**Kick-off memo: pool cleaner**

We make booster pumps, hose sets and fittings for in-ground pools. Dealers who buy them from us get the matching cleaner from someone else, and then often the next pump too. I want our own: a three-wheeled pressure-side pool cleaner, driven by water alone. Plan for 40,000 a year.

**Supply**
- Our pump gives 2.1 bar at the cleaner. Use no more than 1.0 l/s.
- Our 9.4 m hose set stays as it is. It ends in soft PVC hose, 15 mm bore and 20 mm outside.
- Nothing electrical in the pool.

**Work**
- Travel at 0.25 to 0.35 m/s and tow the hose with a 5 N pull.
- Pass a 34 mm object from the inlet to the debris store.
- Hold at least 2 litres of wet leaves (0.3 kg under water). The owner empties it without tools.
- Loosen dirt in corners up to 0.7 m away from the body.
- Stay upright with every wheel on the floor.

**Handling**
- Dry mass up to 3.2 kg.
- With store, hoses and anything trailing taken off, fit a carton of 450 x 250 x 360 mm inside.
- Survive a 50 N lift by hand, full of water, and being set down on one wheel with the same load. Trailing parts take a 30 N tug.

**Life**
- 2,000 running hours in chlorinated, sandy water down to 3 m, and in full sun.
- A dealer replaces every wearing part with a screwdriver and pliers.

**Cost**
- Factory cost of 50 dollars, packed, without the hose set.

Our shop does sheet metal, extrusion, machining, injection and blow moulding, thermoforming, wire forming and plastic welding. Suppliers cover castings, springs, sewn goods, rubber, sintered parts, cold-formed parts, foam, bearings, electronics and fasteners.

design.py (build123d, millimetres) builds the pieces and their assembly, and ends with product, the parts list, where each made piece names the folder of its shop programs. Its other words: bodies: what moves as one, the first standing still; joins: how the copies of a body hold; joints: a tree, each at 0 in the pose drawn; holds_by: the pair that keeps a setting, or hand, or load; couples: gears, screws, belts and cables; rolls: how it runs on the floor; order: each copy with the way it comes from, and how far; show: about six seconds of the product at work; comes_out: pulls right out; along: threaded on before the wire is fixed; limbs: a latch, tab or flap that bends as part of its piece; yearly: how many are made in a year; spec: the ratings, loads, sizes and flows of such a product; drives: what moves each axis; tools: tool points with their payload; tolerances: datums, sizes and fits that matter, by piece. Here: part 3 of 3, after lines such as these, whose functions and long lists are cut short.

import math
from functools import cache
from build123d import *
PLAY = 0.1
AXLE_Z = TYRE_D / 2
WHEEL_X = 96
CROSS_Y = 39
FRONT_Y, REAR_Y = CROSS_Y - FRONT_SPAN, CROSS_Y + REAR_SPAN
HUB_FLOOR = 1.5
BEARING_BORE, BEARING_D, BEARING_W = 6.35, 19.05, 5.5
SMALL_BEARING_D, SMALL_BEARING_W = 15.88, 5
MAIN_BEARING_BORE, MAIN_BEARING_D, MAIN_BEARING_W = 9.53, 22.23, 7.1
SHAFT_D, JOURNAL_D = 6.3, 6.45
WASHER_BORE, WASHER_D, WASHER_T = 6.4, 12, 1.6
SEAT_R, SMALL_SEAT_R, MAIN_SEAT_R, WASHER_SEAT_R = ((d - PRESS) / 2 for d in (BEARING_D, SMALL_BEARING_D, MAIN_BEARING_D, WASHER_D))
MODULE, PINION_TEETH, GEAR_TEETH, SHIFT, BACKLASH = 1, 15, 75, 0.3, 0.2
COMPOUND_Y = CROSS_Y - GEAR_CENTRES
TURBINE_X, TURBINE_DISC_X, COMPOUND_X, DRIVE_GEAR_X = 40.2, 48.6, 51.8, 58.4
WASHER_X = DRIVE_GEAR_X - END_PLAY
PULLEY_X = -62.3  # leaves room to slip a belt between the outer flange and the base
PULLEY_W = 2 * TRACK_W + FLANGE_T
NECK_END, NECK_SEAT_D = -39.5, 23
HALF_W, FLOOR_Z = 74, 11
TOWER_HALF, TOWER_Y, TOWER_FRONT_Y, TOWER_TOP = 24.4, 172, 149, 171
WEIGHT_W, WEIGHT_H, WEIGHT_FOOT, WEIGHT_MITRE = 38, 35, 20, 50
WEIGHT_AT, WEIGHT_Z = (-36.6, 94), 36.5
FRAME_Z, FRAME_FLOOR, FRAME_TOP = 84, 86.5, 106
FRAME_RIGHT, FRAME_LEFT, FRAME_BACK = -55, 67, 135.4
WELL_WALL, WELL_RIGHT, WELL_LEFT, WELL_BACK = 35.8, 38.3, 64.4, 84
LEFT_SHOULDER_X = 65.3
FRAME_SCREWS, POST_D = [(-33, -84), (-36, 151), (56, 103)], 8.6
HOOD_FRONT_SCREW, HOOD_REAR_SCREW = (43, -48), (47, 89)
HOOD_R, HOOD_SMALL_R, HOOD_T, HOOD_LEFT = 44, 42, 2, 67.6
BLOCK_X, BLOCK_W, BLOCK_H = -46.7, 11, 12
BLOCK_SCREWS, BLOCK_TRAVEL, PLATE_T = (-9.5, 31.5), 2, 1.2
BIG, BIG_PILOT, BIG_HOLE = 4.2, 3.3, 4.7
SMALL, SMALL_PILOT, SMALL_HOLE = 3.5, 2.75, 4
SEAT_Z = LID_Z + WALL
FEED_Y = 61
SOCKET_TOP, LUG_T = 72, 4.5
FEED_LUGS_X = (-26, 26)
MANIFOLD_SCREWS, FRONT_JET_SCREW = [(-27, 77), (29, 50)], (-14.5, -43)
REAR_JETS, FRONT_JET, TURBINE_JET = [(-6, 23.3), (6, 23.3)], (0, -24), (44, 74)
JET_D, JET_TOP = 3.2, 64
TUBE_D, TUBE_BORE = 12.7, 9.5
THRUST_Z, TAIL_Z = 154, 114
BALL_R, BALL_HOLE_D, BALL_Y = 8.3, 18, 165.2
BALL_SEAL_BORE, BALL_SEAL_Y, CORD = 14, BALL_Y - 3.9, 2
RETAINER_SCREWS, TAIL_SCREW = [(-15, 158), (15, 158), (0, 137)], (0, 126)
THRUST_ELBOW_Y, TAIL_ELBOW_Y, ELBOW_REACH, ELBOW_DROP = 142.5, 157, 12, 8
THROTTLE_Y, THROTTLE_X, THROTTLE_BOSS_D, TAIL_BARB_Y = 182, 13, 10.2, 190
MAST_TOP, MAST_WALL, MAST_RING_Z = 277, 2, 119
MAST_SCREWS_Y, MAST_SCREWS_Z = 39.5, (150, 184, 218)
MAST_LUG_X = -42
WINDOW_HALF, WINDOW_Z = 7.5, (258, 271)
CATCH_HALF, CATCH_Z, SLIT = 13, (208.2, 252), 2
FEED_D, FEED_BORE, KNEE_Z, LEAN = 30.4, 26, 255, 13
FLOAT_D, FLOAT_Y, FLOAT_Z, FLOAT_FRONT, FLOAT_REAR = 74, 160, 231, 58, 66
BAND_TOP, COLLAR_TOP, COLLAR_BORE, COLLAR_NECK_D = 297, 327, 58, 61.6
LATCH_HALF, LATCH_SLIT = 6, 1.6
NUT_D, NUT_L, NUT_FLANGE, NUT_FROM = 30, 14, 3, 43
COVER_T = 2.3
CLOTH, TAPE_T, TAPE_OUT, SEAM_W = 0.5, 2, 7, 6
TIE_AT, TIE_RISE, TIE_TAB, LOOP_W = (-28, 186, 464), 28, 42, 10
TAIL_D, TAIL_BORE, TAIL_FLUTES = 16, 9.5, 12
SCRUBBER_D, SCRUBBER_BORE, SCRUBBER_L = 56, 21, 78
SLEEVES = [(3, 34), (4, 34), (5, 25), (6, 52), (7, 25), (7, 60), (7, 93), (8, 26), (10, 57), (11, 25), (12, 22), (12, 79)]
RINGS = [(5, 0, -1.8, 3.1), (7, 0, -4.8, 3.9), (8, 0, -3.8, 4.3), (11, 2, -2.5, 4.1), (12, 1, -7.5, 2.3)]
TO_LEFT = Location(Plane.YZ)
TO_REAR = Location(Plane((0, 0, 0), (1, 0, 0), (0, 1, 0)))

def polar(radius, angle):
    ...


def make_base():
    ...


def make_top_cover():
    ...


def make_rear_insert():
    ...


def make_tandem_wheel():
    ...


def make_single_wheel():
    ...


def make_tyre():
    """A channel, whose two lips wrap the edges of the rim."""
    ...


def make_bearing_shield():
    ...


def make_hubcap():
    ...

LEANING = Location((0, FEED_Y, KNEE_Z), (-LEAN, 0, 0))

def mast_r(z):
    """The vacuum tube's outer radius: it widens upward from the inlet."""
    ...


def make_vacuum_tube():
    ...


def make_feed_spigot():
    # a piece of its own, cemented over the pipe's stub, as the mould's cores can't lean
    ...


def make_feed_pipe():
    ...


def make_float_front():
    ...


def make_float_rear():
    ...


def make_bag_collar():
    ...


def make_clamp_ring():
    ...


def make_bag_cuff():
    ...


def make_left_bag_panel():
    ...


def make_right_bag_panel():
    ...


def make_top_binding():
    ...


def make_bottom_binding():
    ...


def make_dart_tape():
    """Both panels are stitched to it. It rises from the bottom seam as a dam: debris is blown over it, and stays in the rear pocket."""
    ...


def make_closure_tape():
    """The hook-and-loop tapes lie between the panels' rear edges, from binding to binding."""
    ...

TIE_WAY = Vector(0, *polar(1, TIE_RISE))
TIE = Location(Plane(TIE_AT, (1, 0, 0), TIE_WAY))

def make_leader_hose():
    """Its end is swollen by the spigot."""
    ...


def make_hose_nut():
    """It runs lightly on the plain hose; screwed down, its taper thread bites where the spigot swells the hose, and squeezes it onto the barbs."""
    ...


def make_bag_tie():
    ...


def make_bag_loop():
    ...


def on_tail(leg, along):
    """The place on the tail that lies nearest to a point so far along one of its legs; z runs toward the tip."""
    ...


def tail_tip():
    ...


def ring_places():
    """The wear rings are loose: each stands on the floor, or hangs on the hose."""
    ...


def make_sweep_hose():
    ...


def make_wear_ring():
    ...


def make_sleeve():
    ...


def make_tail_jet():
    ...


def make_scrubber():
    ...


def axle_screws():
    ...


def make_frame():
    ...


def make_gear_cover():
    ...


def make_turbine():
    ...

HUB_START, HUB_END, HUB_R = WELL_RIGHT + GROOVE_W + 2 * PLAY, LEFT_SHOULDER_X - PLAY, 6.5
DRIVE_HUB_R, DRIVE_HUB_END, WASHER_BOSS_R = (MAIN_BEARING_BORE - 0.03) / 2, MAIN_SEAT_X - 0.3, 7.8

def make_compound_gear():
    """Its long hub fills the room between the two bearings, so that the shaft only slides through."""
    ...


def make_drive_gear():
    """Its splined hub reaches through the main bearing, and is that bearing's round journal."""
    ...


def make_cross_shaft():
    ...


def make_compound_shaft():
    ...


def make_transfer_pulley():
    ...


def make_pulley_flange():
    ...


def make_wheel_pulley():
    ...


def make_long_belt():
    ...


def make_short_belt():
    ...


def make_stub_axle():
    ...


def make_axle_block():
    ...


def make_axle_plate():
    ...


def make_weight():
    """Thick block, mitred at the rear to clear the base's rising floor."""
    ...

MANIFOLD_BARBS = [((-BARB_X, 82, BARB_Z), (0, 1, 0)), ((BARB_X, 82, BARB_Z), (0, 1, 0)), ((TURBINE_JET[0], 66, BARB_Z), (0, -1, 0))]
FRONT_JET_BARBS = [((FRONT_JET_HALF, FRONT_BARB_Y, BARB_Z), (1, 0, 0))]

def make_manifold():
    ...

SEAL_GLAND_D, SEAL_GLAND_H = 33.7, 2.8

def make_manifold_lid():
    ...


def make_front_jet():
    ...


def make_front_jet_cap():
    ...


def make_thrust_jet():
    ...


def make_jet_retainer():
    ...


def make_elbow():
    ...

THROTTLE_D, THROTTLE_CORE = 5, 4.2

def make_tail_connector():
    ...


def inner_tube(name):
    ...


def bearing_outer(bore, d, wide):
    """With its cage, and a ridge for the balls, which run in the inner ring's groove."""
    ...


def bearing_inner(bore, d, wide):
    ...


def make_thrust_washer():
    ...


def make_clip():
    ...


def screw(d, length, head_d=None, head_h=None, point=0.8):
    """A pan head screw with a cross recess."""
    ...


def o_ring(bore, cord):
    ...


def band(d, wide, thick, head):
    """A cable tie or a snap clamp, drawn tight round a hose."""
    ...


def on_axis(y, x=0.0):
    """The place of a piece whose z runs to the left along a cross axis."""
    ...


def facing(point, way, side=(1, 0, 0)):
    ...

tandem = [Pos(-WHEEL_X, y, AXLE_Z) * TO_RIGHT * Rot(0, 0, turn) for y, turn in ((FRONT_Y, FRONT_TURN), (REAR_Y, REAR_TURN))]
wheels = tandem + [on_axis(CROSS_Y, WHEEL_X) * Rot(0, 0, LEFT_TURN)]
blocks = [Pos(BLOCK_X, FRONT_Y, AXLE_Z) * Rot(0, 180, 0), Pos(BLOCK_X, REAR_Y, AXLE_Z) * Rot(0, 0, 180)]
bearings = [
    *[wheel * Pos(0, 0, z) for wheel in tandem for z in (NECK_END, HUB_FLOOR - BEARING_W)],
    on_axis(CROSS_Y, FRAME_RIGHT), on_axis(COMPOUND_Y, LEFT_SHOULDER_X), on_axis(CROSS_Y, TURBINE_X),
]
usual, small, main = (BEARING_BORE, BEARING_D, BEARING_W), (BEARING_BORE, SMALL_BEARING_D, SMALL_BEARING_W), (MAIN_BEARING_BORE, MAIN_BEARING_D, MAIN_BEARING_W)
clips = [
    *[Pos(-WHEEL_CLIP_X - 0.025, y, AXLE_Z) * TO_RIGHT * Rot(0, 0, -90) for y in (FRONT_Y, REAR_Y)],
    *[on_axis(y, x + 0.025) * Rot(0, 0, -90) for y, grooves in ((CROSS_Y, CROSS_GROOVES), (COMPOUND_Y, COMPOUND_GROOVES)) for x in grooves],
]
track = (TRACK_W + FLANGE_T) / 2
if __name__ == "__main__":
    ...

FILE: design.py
    big_screws = [(*p, SEAT_Z) for p in (*MANIFOLD_SCREWS, FRONT_JET_SCREW)] + [(*WEIGHT_AT, WEIGHT_Z + WEIGHT_H)] + [(*p, FRAME_FLOOR) for p in FRAME_SCREWS]
    big_screws += [(*HOOD_REAR_SCREW, FRAME_TOP + HOOD_T), *[(x, FEED_Y, SOCKET_TOP + LUG_T - PLAY) for x in FEED_LUGS_X], (MAST_LUG_X, 0, FRAME_FLOOR + LUG_T - 2 * PLAY)]
    small_screws = [Pos(2.8, MAST_SCREWS_Y, z) * TO_LEFT for z in MAST_SCREWS_Z]
    small_screws += [Pos(x, TOWER_Y + thick, z) * TO_REAR for (x, z), thick in zip([*RETAINER_SCREWS, TAIL_SCREW], (COVER_T + 0.3, COVER_T + 0.3, 0, 0))]
    ties = [facing(Vector(root) + Vector(way) * 6, way, (0, 0, 1) if abs(way[0]) or root[1] > 70 else (1, 0, 0)) for root, way in MANIFOLD_BARBS + FRONT_JET_BARBS]
    ties += [facing((0, y, z - ELBOW_DROP - 6), (0, 0, 1)) for y, z in ((THRUST_ELBOW_Y, THRUST_Z), (TAIL_ELBOW_Y, TAIL_Z))]

    tandem_wheel, wheel_pulley, tyre, hubcap, flange = make_tandem_wheel(), make_wheel_pulley(), make_tyre(), make_hubcap(), make_pulley_flange()
    axle_block, stub_axle, axle_plate = make_axle_block(), make_stub_axle(), make_axle_plate()
    wear_ring, sleeve, closure_tape, shield = make_wear_ring(), make_sleeve(), make_closure_tape(), make_bearing_shield()
    outer_ring, inner_ring, clip, cable_tie = bearing_outer(*usual), bearing_inner(*usual), make_clip(), band(TUBE_D, 3.6, 1, 4)
    big_screw, axle_screw, small_screw = screw(BIG, 13), screw(BIG, 25), screw(SMALL, 13)

    assembly = Compound(children=[
        Location() * make_base(),  # Base-1
        Pos(*WEIGHT_AT, WEIGHT_Z) * make_weight(),  # Weight-1
        Location() * make_top_cover(),  # Top cover-1
        Location() * make_rear_insert(),  # Rear insert-1
        Location() * make_frame(),  # Frame-1
        Location() * make_gear_cover(),  # Gear cover-1
        on_axis(CROSS_Y) * make_turbine(),  # Turbine-1
        on_axis(COMPOUND_Y) * make_compound_gear(),  # Compound gear-1
        on_axis(COMPOUND_Y) * make_compound_shaft(),  # Compound shaft-1
        on_axis(CROSS_Y) * make_drive_gear(),  # Drive gear-1
        on_axis(CROSS_Y, WASHER_X) * make_thrust_washer(),  # Thrust washer-1
        on_axis(CROSS_Y) * make_cross_shaft(),  # Cross shaft-1
        on_axis(CROSS_Y, PULLEY_X) * make_transfer_pulley(),  # Transfer pulley-1
        *[on_axis(CROSS_Y, PULLEY_X) * Rot(turn, 0, 0) * Pos(0, 0, PULLEY_W / 2) * flange for turn in (0, 180)],  # Pulley flange
        on_axis(FRONT_Y, PULLEY_X + track) * make_long_belt(),  # Long belt-1
        on_axis(CROSS_Y, PULLEY_X - track) * make_short_belt(),  # Short belt-1
        *[place * axle_block for place in blocks],  # Axle block
        *[place * Rot(0, 90, 0) * stub_axle for place in blocks],  # Stub axle
        *[Pos(BLOCK_X, y + way * sum(BLOCK_SCREWS) / 2, AXLE_Z + BLOCK_H / 2) * axle_plate for y, way in ((FRONT_Y, 1), (REAR_Y, -1))],  # Axle plate
        *[place * tandem_wheel for place in tandem],  # Tandem wheel
        *[place * Pos(0, 0, -PULLEY_X - WHEEL_X) * Rot(0, 0, -90) * wheel_pulley for place in tandem],  # Wheel pulley
        wheels[2] * make_single_wheel(),  # Single wheel-1
        *[place * tyre for place in wheels],  # Tyre
        *[place * Pos(0, 0, HUB_FLOOR + PLAY / 2) * shield for place in wheels],  # Bearing shield
        *[place * hubcap for place in wheels],  # Hubcap
        *[place * outer_ring for place in bearings],  # Bearing outer ring
        *[place * inner_ring for place in bearings],  # Bearing inner ring
        on_axis(COMPOUND_Y, WELL_RIGHT - SMALL_BEARING_W) * bearing_outer(*small),  # Small bearing outer ring-1
        on_axis(COMPOUND_Y, WELL_RIGHT - SMALL_BEARING_W) * bearing_inner(*small),  # Small bearing inner ring-1
        on_axis(CROSS_Y, LEFT_SHOULDER_X) * bearing_outer(*main),  # Main bearing outer ring-1
        on_axis(CROSS_Y, LEFT_SHOULDER_X) * bearing_inner(*main),  # Main bearing inner ring-1
        *[place * clip for place in clips],  # Clip
        Location() * make_manifold(),  # Manifold-1
        Location() * make_manifold_lid(),  # Manifold lid-1
        Location() * make_front_jet(),  # Front jet-1
        Location() * make_front_jet_cap(),  # Front jet cap-1
        Pos(0, BALL_Y, THRUST_Z) * TO_REAR * make_thrust_jet(),  # Thrust jet-1
        Pos(0, BALL_SEAL_Y, THRUST_Z) * TO_REAR * o_ring(BALL_SEAL_BORE, CORD),  # Jet O-ring-1
        Location() * make_jet_retainer(),  # Jet retainer-1
        Pos(0, THRUST_ELBOW_Y, THRUST_Z) * make_elbow(),  # Elbow-1
        Location() * make_tail_connector(),  # Tail connector-1
        Pos(17.5, THROTTLE_Y, TAIL_Z) * TO_LEFT * screw(THROTTLE_D, 16, 9.5, 3.7, 0.12),  # Throttle screw-1
        Location() * inner_tube("Thrust tube"),  # Thrust tube-1
        Location() * inner_tube("Tail tube"),  # Tail tube-1
        Location() * inner_tube("Jet tube"),  # Jet tube-1
        *[place * cable_tie for place in ties],  # Cable tie
        Location() * make_vacuum_tube(),  # Vacuum tube-1
        Location() * make_feed_pipe(),  # Feed pipe-1
        LEANING * make_feed_spigot(),  # Feed spigot-1
        Pos(0, FEED_Y, SOCKET_TOP - SEAL_GLAND_H / 2) * o_ring(30, CORD),  # Feed O-ring-1
        facing((0, FLOAT_Y, FLOAT_Z), (0, -1, 0)) * make_float_front(),  # Float front-1
        facing((0, FLOAT_Y, FLOAT_Z), (0, 1, 0)) * make_float_rear(),  # Float rear-1
        Location() * make_leader_hose(),  # Leader hose-1
        LEANING * Pos(0, 0, NUT_FROM) * make_hose_nut(),  # Hose nut-1
        TIE * make_bag_tie(),  # Bag tie-1
        TIE * Pos(0, 0, TIE_TAB - LOOP_W - 1) * make_bag_loop(),  # Bag loop-1
        Location() * make_bag_collar(),  # Bag collar-1
        Pos(0, 0, BAND_TOP) * make_clamp_ring(),  # Clamp ring-1
        Location() * make_bag_cuff(),  # Bag cuff-1
        Location() * make_left_bag_panel(),  # Left bag panel-1
        Location() * make_right_bag_panel(),  # Right bag panel-1
        Location() * make_top_binding(),  # Top binding-1
        Location() * make_bottom_binding(),  # Bottom binding-1
        Location() * make_dart_tape(),  # Dart tape-1
        *[Pos(side * TAPE_T / 4, 0, 0) * closure_tape for side in (-1, 1)],  # Closure tape
        Location() * make_sweep_hose(),  # Sweep hose-1
        facing((0, TAIL_BARB_Y + 6, TAIL_Z), (0, 1, 0), (0, 0, -1)) * band(TAIL_D, 6, 1.6, 5),  # Hose clamp-1
        *[place * wear_ring for place in ring_places()],  # Wear ring

        *[on_tail(*place) * sleeve for place in SLEEVES],  # Sleeve
        tail_tip() * make_tail_jet(),  # Tail jet-1
        tail_tip() * Pos(0, 0, -SCRUBBER_L) * make_scrubber(),  # Scrubber-1
        *[Pos(*point) * big_screw for point in big_screws],  # Body screw
        *[Pos(x, y, AXLE_Z + BLOCK_H / 2 + PLATE_T) * axle_screw for x, y in axle_screws()],  # Axle screw
        Pos(*HOOD_FRONT_SCREW, FRAME_TOP + HOOD_T) * screw(BIG, 38),  # Long screw-1
        *[place * small_screw for place in small_screws],  # Small screw
    ])


def made(name, material, finish="white plastic", **more):
    return {name: {"folder": name.lower().replace(" ", "_"), "material": material, "finish": finish, **more}}


def bought(name, what, material=None, finish=None, **more):
    return {name: {"bought": what, **({"material": material} if material else {}), **({"finish": finish} if finish else {}), **more}}


ACETAL, STAINLESS, BLUE = "acetal (POM)", "stainless steel 316", "#0b3c8f plastic"
BEARINGS = [("Bearing", "1/4 x 3/4 x 7/32", 2, 0.4), ("Small bearing", "1/4 x 5/8 x 0.196", 1.3, 0.25), ("Main bearing", "3/8 x 7/8 x 9/32", 3.4, 0.7)]
PIECES = [
    *[made(name, "ASA") for name in (
        "Base", "Gear cover", "Tandem wheel", "Single wheel", "Wheel pulley", "Manifold", "Manifold lid", "Front jet", "Front jet cap", "Jet retainer",
        "Elbow", "Tail connector", "Vacuum tube", "Feed pipe", "Feed spigot", "Bag collar", "Clamp ring", "Bag tie", "Sleeve")],
    *[made(name, "ABS", BLUE) for name in ("Top cover", "Rear insert")],
    *[made(name, "HDPE") for name in ("Float front", "Float rear")],  # a UV-stabilised grade
    made("Frame", "PP-GF30", "#eadfc4 plastic"),
    *[made(name, ACETAL, "black plastic") for name in ("Turbine", "Compound gear", "Drive gear", "Axle block")],
    *[made(name, ACETAL) for name in ("Transfer pulley", "Pulley flange", "Bearing shield", "Hubcap", "Thrust jet", "Tail jet", "Hose nut")],
    *[made(name, "TPU") for name in ("Tyre", "Wear ring")],
    *[made(name, STAINLESS, "stainless steel") for name in ("Cross shaft", "Compound shaft", "Stub axle", "Axle plate", "Weight")],
    *[made(name, "fabric", "white fabric") for name in ("Left bag panel", "Right bag panel")],
    made("Scrubber", "foam", "black foam"),
    bought("Long belt", "toothed belt T5 x 390, 4 wide, polyurethane with aramid cord", "TPU", "blue rubber", grams=4),
    bought("Short belt", "toothed belt T5 x 300, 4 wide, polyurethane with aramid cord", "TPU", "blue rubber", grams=3),
    *[bought(f"{name} {ring} ring", f"acetal ball bearing {size} in, 316 balls, water lubricated", ACETAL, "white plastic", grams=grams)
      for name, size, *masses in BEARINGS for ring, grams in zip(("outer", "inner"), masses)],
    bought("Thrust washer", "ISO7089 M6", STAINLESS, "stainless steel"),
    bought("Clip", "DIN6799 5", STAINLESS, "stainless steel"),
    bought("Body screw", "TAPPING 4.2x13", STAINLESS, "stainless steel"),
    bought("Axle screw", "TAPPING 4.2x25", STAINLESS, "stainless steel"),
    bought("Long screw", "TAPPING 4.2x38", STAINLESS, "stainless steel"),
    bought("Small screw", "TAPPING 3.5x13", STAINLESS, "stainless steel"),
    bought("Throttle screw", "ISO7045 M5x16", STAINLESS, "stainless steel"),  # with a nylon patch, which keeps its setting; drawn plain
    bought("Jet O-ring", "ORING 14x2", "rubber EPDM"),
    bought("Feed O-ring", "ORING 30x2", "rubber EPDM"),
    *[bought(name, "soft PVC tube 3/8 x 1/2 in, cut to length", "soft PVC (TPE)", "#e4e2d2 plastic", flexible=True) for name in ("Thrust tube", "Tail tube", "Jet tube")],
    bought("Leader hose", "soft PVC pressure hose 15 x 20, cut to length", "soft PVC (TPE)", "white plastic", grams=40),
    bought("Sweep hose", "fluted soft PVC hose 9.5 x 16, cut to length", "soft PVC (TPE)", "white plastic", grams=130),
    bought("Cable tie", "cable tie 3.6 x 100", "PA6", "black plastic", flexible=True, grams=0.4),
    bought("Hose clamp", "snap hose clamp 15 to 17", ACETAL, "white plastic", flexible=True, grams=1.2),
    *[bought(name, "polyester binding tape, cut to length", "fabric", "white fabric") for name in ("Top binding", "Bottom binding", "Dart tape")],
    bought("Bag cuff", "tubular polyester sleeving, 62 bore, cut to length", "fabric", "white fabric"),
    bought("Closure tape", "hook-and-loop tape 20 wide, cut to length", "fabric", "white fabric"),
    bought("Bag loop", "polyester webbing 10 wide, cut to length", "fabric", "white fabric"),
]


def copies(name, *numbers):
    return [f"{name}-{n}" for n in numbers]


def put(names, way=None, travel=30, **more):
    """A step of the assembly: what goes in, and from which side."""
    names = [names] if isinstance(names, str) else names
    return {"put": names, **({"from": list(way), "travel": travel} if way else {}), **more}


def rings_of(number, bearing="Bearing"):
    return [f"{bearing} outer ring-{number}", f"{bearing} inner ring-{number}"]


def hinge(name, x, y):
    return {"name": name, "type": "hinge", "on": "chassis", "moves": name, "at": [x, y, AXLE_Z], "axis": [1, 0, 0]}


def wear_ring_slide(name, place, travel):
    return {"name": name, "type": "slide", "on": "chassis", "moves": name, "at": list(place.position), "axis": list(place.z_axis.direction), "range": travel, "slack": True}


def bag_latch(name, side):
    x, half, root = side * 30, LATCH_HALF + LATCH_SLIT / 2, BAND_TOP - 3
    return {"name": name, "of": "Bag collar-1", "box": [[x - 5, -half, WINDOW_Z[0] - 3], [x + 5, half, root]], "at": [x, 0, root], "axis": [0, side, 0], "range": [0, 6]}


def cover_catch():
    (low, high), half, y = CATCH_Z, CATCH_HALF + SLIT / 2, -mast_r(CATCH_Z[1]) + MAST_WALL / 2
    return {"name": "cover catch", "of": "Vacuum tube-1", "box": [[-half, y - 8, low - SLIT / 2], [half, y + 8, high]], "at": [0, y, high], "axis": [1, 0, 0], "range": [0, 2]}


def bands(points, each_way=0.07):
    return [{"at": list(point), "size": [-each_way, each_way]} for point in points]


def axle_steps(n):
    """An axle block is set on the frame at the slack end of its slots."""
    return [{"group": f"axle {n}", "steps": [put(f"Stub axle-{n}"), put(f"Axle block-{n}", RIGHT, 70)]}, put(f"@axle {n}", UP), put(f"Axle plate-{n}", UP), put(copies("Axle screw", 2 * n - 1, 2 * n), UP)]


def tandem_steps(n):
    """A tandem wheel slides onto its axle, and its pulley, which has no flange, into the slack belt. Then the block is drawn out and its screws are tightened."""
    return [
        {"group": f"wheel {n}", "steps": [
            put(f"Tandem wheel-{n}"), put(f"Wheel pulley-{n}", LEFT, 20), put(rings_of(2 * n - 1), LEFT), put(rings_of(2 * n), RIGHT),
            put(f"Tyre-{n}", in_place="opened")]},  # a tyre is a closed ring, and is stretched over its rim
        put(f"@wheel {n}", RIGHT, 60), put(f"Bearing shield-{n}", RIGHT, 15), put(f"Clip-{n}", path=[[0, 0, 6], [-15, 0, 0]]), put(f"Hubcap-{n}", RIGHT, 15),
    ]


UP, DOWN, LEFT, RIGHT, REAR, FRONT = (0, 0, 1), (0, 0, -1), (1, 0, 0), (-1, 0, 0), (0, 1, 0), (0, -1, 0)
ALONG_SPIGOT = (0, *polar(1, 90 - LEAN))
ALONG_TIP = tuple(tail_tip().z_axis.direction)
STAGE, UNMESH = GEAR_TEETH / PINION_TEETH, 2.1 * MODULE
FEED_MOUTH = list(Vector(TIE_AT) + TIE_WAY * 4)
FEED_BAR, STALL_NM = 2.1, 2.0
OUTLETS = [*[(x, y, JET_TOP - 1) for x, y in (TURBINE_JET, FRONT_JET, *REAR_JETS)], (0, BALL_Y + 32, THRUST_Z), (tail_tip() * Pos(0, 0, 1.5)).position]

product = {
    "name": "Three-wheeled pressure-side pool cleaner",
    "yearly": 40000,
    "pieces": {name: entry for piece in PIECES for name, entry in piece.items()},
    "bodies": {
        "chassis": ["Base-1"],
        "axle": [
            "Cross shaft-1", "Drive gear-1", "Thrust washer-1", "Transfer pulley-1", *copies("Pulley flange", 1, 2), "Single wheel-1", "Tyre-3",
            "Bearing shield-3", "Hubcap-3", *copies("Clip", 3, 4, 5), *copies("Bearing inner ring", 5, 7), "Main bearing inner ring-1",
        ],
        "compound": ["Compound gear-1", "Compound shaft-1", "Clip-6", "Small bearing inner ring-1", "Bearing inner ring-6"],
        "turbine": ["Turbine-1", "Bearing outer ring-7"],
        **{body: [f"Tandem wheel-{n}", f"Wheel pulley-{n}", f"Tyre-{n}", f"Hubcap-{n}", *copies("Bearing outer ring", 2 * n - 1, 2 * n)] for n, body in ((1, "front wheel"), (2, "rear wheel"))},
        "thrust jet": ["Thrust jet-1"],
        "throttle": ["Throttle screw-1"],
        **{f"wear ring {n}": [f"Wear ring-{n}"] for n in range(1, len(RINGS) + 1)},
    },
    "joins": [
        # The bearings are a light press, each up to a shoulder; clips, hubs and the base's wall shut them in.
        *[[f"Bearing outer ring-{n}", seat, "press"] for n, seat in enumerate([*copies("Tandem wheel", 1, 1, 2, 2), "Frame-1", "Frame-1", "Turbine-1"], 1)],
        *[[f"{name} bearing outer ring-1", "Frame-1", "press"] for name in ("Small", "Main")],
        *[[f"Wheel pulley-{n}", f"Tandem wheel-{n}", "weld"] for n in (1, 2)],
        *[[f"Stub axle-{n}", f"Axle block-{n}", "overmould"] for n in (1, 2)],
        *[[f"Hubcap-{n}", wheel, "snap"] for n, wheel in enumerate([*copies("Tandem wheel", 1, 2), "Single wheel-1"], 1)],
        *[[f"Tyre-{n}", wheel, "press"] for n, wheel in enumerate([*copies("Tandem wheel", 1, 2), "Single wheel-1"], 1)],
        *[[flange, "Transfer pulley-1", "weld"] for flange in copies("Pulley flange", 1, 2)],
        ["Thrust washer-1", "Drive gear-1", "press"],
        ["Manifold lid-1", "Manifold-1", "weld"], ["Front jet cap-1", "Front jet-1", "weld"],
        ["Elbow-1", "Jet retainer-1", "glue"],
        *[[tube, barbed, "press"] for tube, ends in (("Thrust tube-1", ("Manifold-1", "Elbow-1")), ("Tail tube-1", ("Manifold-1", "Tail connector-1")), ("Jet tube-1", ("Manifold-1", "Front jet-1"))) for barbed in ends],
        *[[f"Cable tie-{n}", f"{tube} tube-1", "tie"] for n, tube in enumerate(("Thrust", "Tail", "Jet", "Jet", "Thrust", "Tail"), 1)],
        ["Top cover-1", "Vacuum tube-1", "snap"], ["Bag collar-1", "Vacuum tube-1", "snap"],
        ["Float front-1", "Float rear-1", "weld"], ["Float front-1", "Feed pipe-1", "snap"],
        ["Feed spigot-1", "Feed pipe-1", "glue"], ["Leader hose-1", "Feed spigot-1", "press"], ["Bag tie-1", "Leader hose-1", "press"],
        ["Hose nut-1", "Leader hose-1", "press"],  # the nut's thread has no mate but the soft hose, which it presses onto the barbs
        *[[panel, tape, "sew"] for panel in ("Left bag panel-1", "Right bag panel-1") for tape in ("Top binding-1", "Bottom binding-1", "Dart tape-1", "Bag cuff-1")],
        ["Right bag panel-1", "Closure tape-1", "sew"], ["Left bag panel-1", "Closure tape-2", "sew"], ["Bag loop-1", "Closure tape-1", "sew"],
        ["Clamp ring-1", "Bag cuff-1", "press"], ["Bag cuff-1", "Bag collar-1", "press"],
        ["Sweep hose-1", "Tail connector-1", "press"], ["Hose clamp-1", "Sweep hose-1", "clamp"],
        *[[f"Sleeve-{n}", "Sweep hose-1", "press"] for n in range(1, len(SLEEVES) + 1)],
        ["Tail jet-1", "Sweep hose-1", "press"], *[["Scrubber-1", sleeve, "press"] for sleeve in copies("Sleeve", len(SLEEVES) - 1, len(SLEEVES))],
    ],
    "joints": [
        hinge("axle", LEFT_SHOULDER_X + MAIN_BEARING_W / 2, CROSS_Y), hinge("compound", COMPOUND_X, COMPOUND_Y), hinge("turbine", TURBINE_X + BEARING_W / 2, CROSS_Y),
        hinge("front wheel", -WHEEL_X, FRONT_Y), hinge("rear wheel", -WHEEL_X, REAR_Y),
        {"name": "thrust jet", "type": "ball", "on": "chassis", "moves": "thrust jet", "at": [0, BALL_Y, THRUST_Z], "axis": [0, 1, 0], "range": [-12, 12], "holds_by": ["Jet O-ring-1", "Thrust jet-1"]},
        {"name": "throttle", "type": "screw", "on": "chassis", "moves": "throttle", "at": [THROTTLE_X, THROTTLE_Y, TAIL_Z], "axis": [1, 0, 0], "pitch": 0.8, "range": [-1575, 5400], "comes_out": True},
        *[wear_ring_slide(f"wear ring {n}", place, ring[2:]) for n, (place, ring) in enumerate(zip(ring_places(), RINGS), 1)],
    ],
    "couples": [
        {"follows": "compound", "drive": "axle", "ratio": -STAGE, "between": ["Compound gear-1", "Drive gear-1"]},
        {"follows": "turbine", "drive": "compound", "ratio": -STAGE, "between": ["Turbine-1", "Compound gear-1"]},
        {"follows": "front wheel", "drive": "axle", "between": ["Wheel pulley-1", "Transfer pulley-1"], "belt": "Long belt-1"},
        {"follows": "rear wheel", "drive": "axle", "between": ["Wheel pulley-2", "Transfer pulley-1"], "belt": "Short belt-1"},
    ],
    # The only supply is water: 2.1 bar and 0.78 l/s in the leader hose, 1.8 bar in the manifold. There are no cables.
    "drives": [{"joint": "axle", "by": ["Manifold lid-1", "Turbine-1"], "rated": 0.6, "peak": STALL_NM, "speed": 180}],
    "limbs": [bag_latch("left bag latch", 1), bag_latch("right bag latch", -1), cover_catch()],
    "rolls": {"along": [0, -1, 0], "wheels": [["front wheel", "Tyre-1"], ["rear wheel", "Tyre-2"], ["axle", "Tyre-3"]], "driven_by": "axle"},
    # The payload is a full bag of leaves, as it weighs under water.
    "tools": [{"on": "Bag collar-1", "at": [0, 0, COLLAR_TOP], "payload_kg": 0.3}],
    "order": [
        put("Base-1"), put("Weight-1", UP, 100),
        {"group": "manifold", "steps": [put("Manifold-1"), put("Manifold lid-1", UP)]},
        {"group": "front jet", "steps": [put("Front jet-1"), put("Front jet cap-1", UP)]},
        put("@manifold", UP, 80), put("@front jet", UP, 80), put(copies("Body screw", 1, 2, 3, 4), UP, 100),
        put("Tail connector-1", FRONT, 45), put("Small screw-7", REAR), put("Throttle screw-1", LEFT),
        {"group": "thrust jet", "steps": [put("Jet retainer-1"), put("Elbow-1", FRONT), put("Jet O-ring-1", REAR), put("Thrust jet-1", REAR)]},
        put("@thrust jet", FRONT, 45), put("Small screw-6", REAR),
        put(["Thrust tube-1", "Tail tube-1", "Jet tube-1"], in_place="threaded"), put(copies("Cable tie", *range(1, 7)), in_place="tied"),
        # The drive is built complete on the bench, one gear at a time: each is carried by a bearing or a shaft before the next goes in.
        {"group": "drive", "steps": [
            put("Frame-1"), put(rings_of(5), RIGHT), put(rings_of(1, "Main bearing"), LEFT), put(rings_of(1, "Small bearing"), LEFT, 50), put(rings_of(6), LEFT),
            {"group": "drive gear", "steps": [put("Drive gear-1"), put("Thrust washer-1", RIGHT)]},
            put("@drive gear", path=[[WELL_LEFT - DRIVE_HUB_END - 0.3, 0, 0], [0, 0, 70]]),
            put("Compound gear-1", path=[[WELL_LEFT - HUB_END - 0.07, 0, 0], [0, -UNMESH, 0], [0, 0, 90]]), put("Compound shaft-1", LEFT, 50), put("Clip-6", UP, 50),
            {"group": "turbine", "steps": [put("Turbine-1"), put(rings_of(7), RIGHT)]},
            put("@turbine", path=[[0, UNMESH, 0], [0, 0, 90]]), put("Cross shaft-1", RIGHT, 180), put("Clip-4", UP, 50),
            {"group": "transfer pulley", "steps": [put("Transfer pulley-1"), put("Pulley flange-1", LEFT), put("Pulley flange-2", RIGHT)]},
            put("@transfer pulley", RIGHT), put("Clip-3", path=[[0, 0, 6], [-15, 0, 0]]), *axle_steps(1), *axle_steps(2),
            # The endless belts are looped over the transfer pulley in the open, before the wheels are on.
            put(["Long belt-1", "Short belt-1"], in_place="wound"), *tandem_steps(1), *tandem_steps(2)]},
        put("@drive", UP, 200), put(copies("Body screw", 5, 6, 7), UP), put("Gear cover-1", UP, 50), put(["Body screw-8", "Long screw-1"], UP, 50),
        {"group": "feed pipe", "steps": [put("Feed pipe-1"), put("Feed spigot-1", ALONG_SPIGOT)]},
        put("Feed O-ring-1", UP, 60), put("@feed pipe", UP, 150), put(copies("Body screw", 9, 10), UP, 60), put("Vacuum tube-1", UP, 280), put("Body screw-11", UP, 60),
        # The single wheel follows the mast screws, as it stands in their driver's way.
        put(copies("Small screw", 1, 2, 3), LEFT),
        {"group": "single wheel", "steps": [put("Single wheel-1"), put("Tyre-3", in_place="opened")]},
        put("@single wheel", LEFT, 50), put("Bearing shield-3", LEFT, 15), put("Clip-5", path=[[0, 0, 6], [15, 0, 0]]), put("Hubcap-3", LEFT, 15),
        put("Top cover-1", UP, 260), put("Rear insert-1", REAR, 110), put(copies("Small screw", 4, 5), REAR),
        {"group": "float", "steps": [put("Float front-1"), put("Float rear-1", REAR)]}, put("@float", REAR, 70),
        {"group": "tail", "steps": [
            put("Sweep hose-1"), put(copies("Sleeve", *range(1, len(SLEEVES) + 1)) + copies("Wear ring", *range(1, len(RINGS) + 1)), along="Sweep hose-1"),
            put("Scrubber-1", ALONG_TIP, 90), put("Tail jet-1", ALONG_TIP)]},
        put("@tail", REAR), put("Hose clamp-1", in_place="opened"),
        {"group": "bag", "steps": [
            put("Left bag panel-1"), put(["Top binding-1", "Bottom binding-1"], RIGHT), put("Dart tape-1", RIGHT), put("Closure tape-2", RIGHT), put("Closure tape-1", RIGHT),
            put("Right bag panel-1", RIGHT), put("Bag loop-1", RIGHT), put("Bag cuff-1", DOWN), put("Clamp ring-1", DOWN, 40), put("Bag collar-1", DOWN, 40)]},
        put("@bag", UP, 40),
        # The hose is pushed onto the spigot with the nut run well back; the nut is screwed down over the barbs last.
        {"group": "leader hose", "steps": [put("Leader hose-1"), put("Bag tie-1", along="Leader hose-1")]},
        put("@leader hose", ALONG_SPIGOT, 35), put("Hose nut-1", along="Leader hose-1"),
    ],
    "show": [
        {"move": {"axle": 360}, "seconds": 2, "steady": True},
        {"move": {"thrust jet.tilt": 10, "thrust jet.lean": -5, "throttle": 1440}, "seconds": 1.5},
        {"move": {"axle": 810}, "seconds": 2.5, "steady": True},
    ],
    # The steel of bearing seats and journals is sized on first shots, so that every seat keeps some of its press, and every journal its play.
    "tolerances": {piece: {"features": features} for piece, features in {
        "Tandem wheel": bands((SEAT_R, 0, z + BEARING_W / 2) for z in (NECK_END, HUB_FLOOR - BEARING_W)),
        "Turbine": bands([(SEAT_R, 0, TURBINE_X + BEARING_W / 2), (JOURNAL_D / 2, 0, COMPOUND_X)]),
        "Compound gear": bands([(JOURNAL_D / 2, 0, COMPOUND_X)]),
        "Drive gear": bands([(DRIVE_HUB_R, 0, LEFT_SHOULDER_X + 3), (WASHER_SEAT_R, 0, WASHER_X + WASHER_T - 0.4)]),
        "Frame": bands((x + 2.5, y, AXLE_Z + r) for x, y, r in (
            (FRAME_RIGHT, CROSS_Y, SEAT_R), (LEFT_SHOULDER_X, CROSS_Y, MAIN_SEAT_R), (WELL_RIGHT - SMALL_BEARING_W, COMPOUND_Y, SMALL_SEAT_R), (LEFT_SHOULDER_X, COMPOUND_Y, SEAT_R))),
    }.items()},
    "spec": {
        "grams": 2500,
        "loads": [
            *[{"in": name, "bar": FEED_BAR} for name in ("Feed pipe-1", "Manifold-1", "Front jet-1")],
            {"on": "Vacuum tube-1", "newtons": 50, "way": [0, 0, 1]},  # lifted from the pool, with the water that it holds
            {"joint": "axle", "newton_metres": STALL_NM},
        ],
        "flows": [
            *[{"of": "water", "bar": FEED_BAR, "in": FEED_MOUTH, "out": list(outlet), "bore": 3} for outlet in OUTLETS],
            {"of": "water", "bar": 0, "in": [0, 0, FLOOR_Z + 10], "out": [0, 0, COLLAR_TOP - 2], "bore": 34},
        ],
    },
}
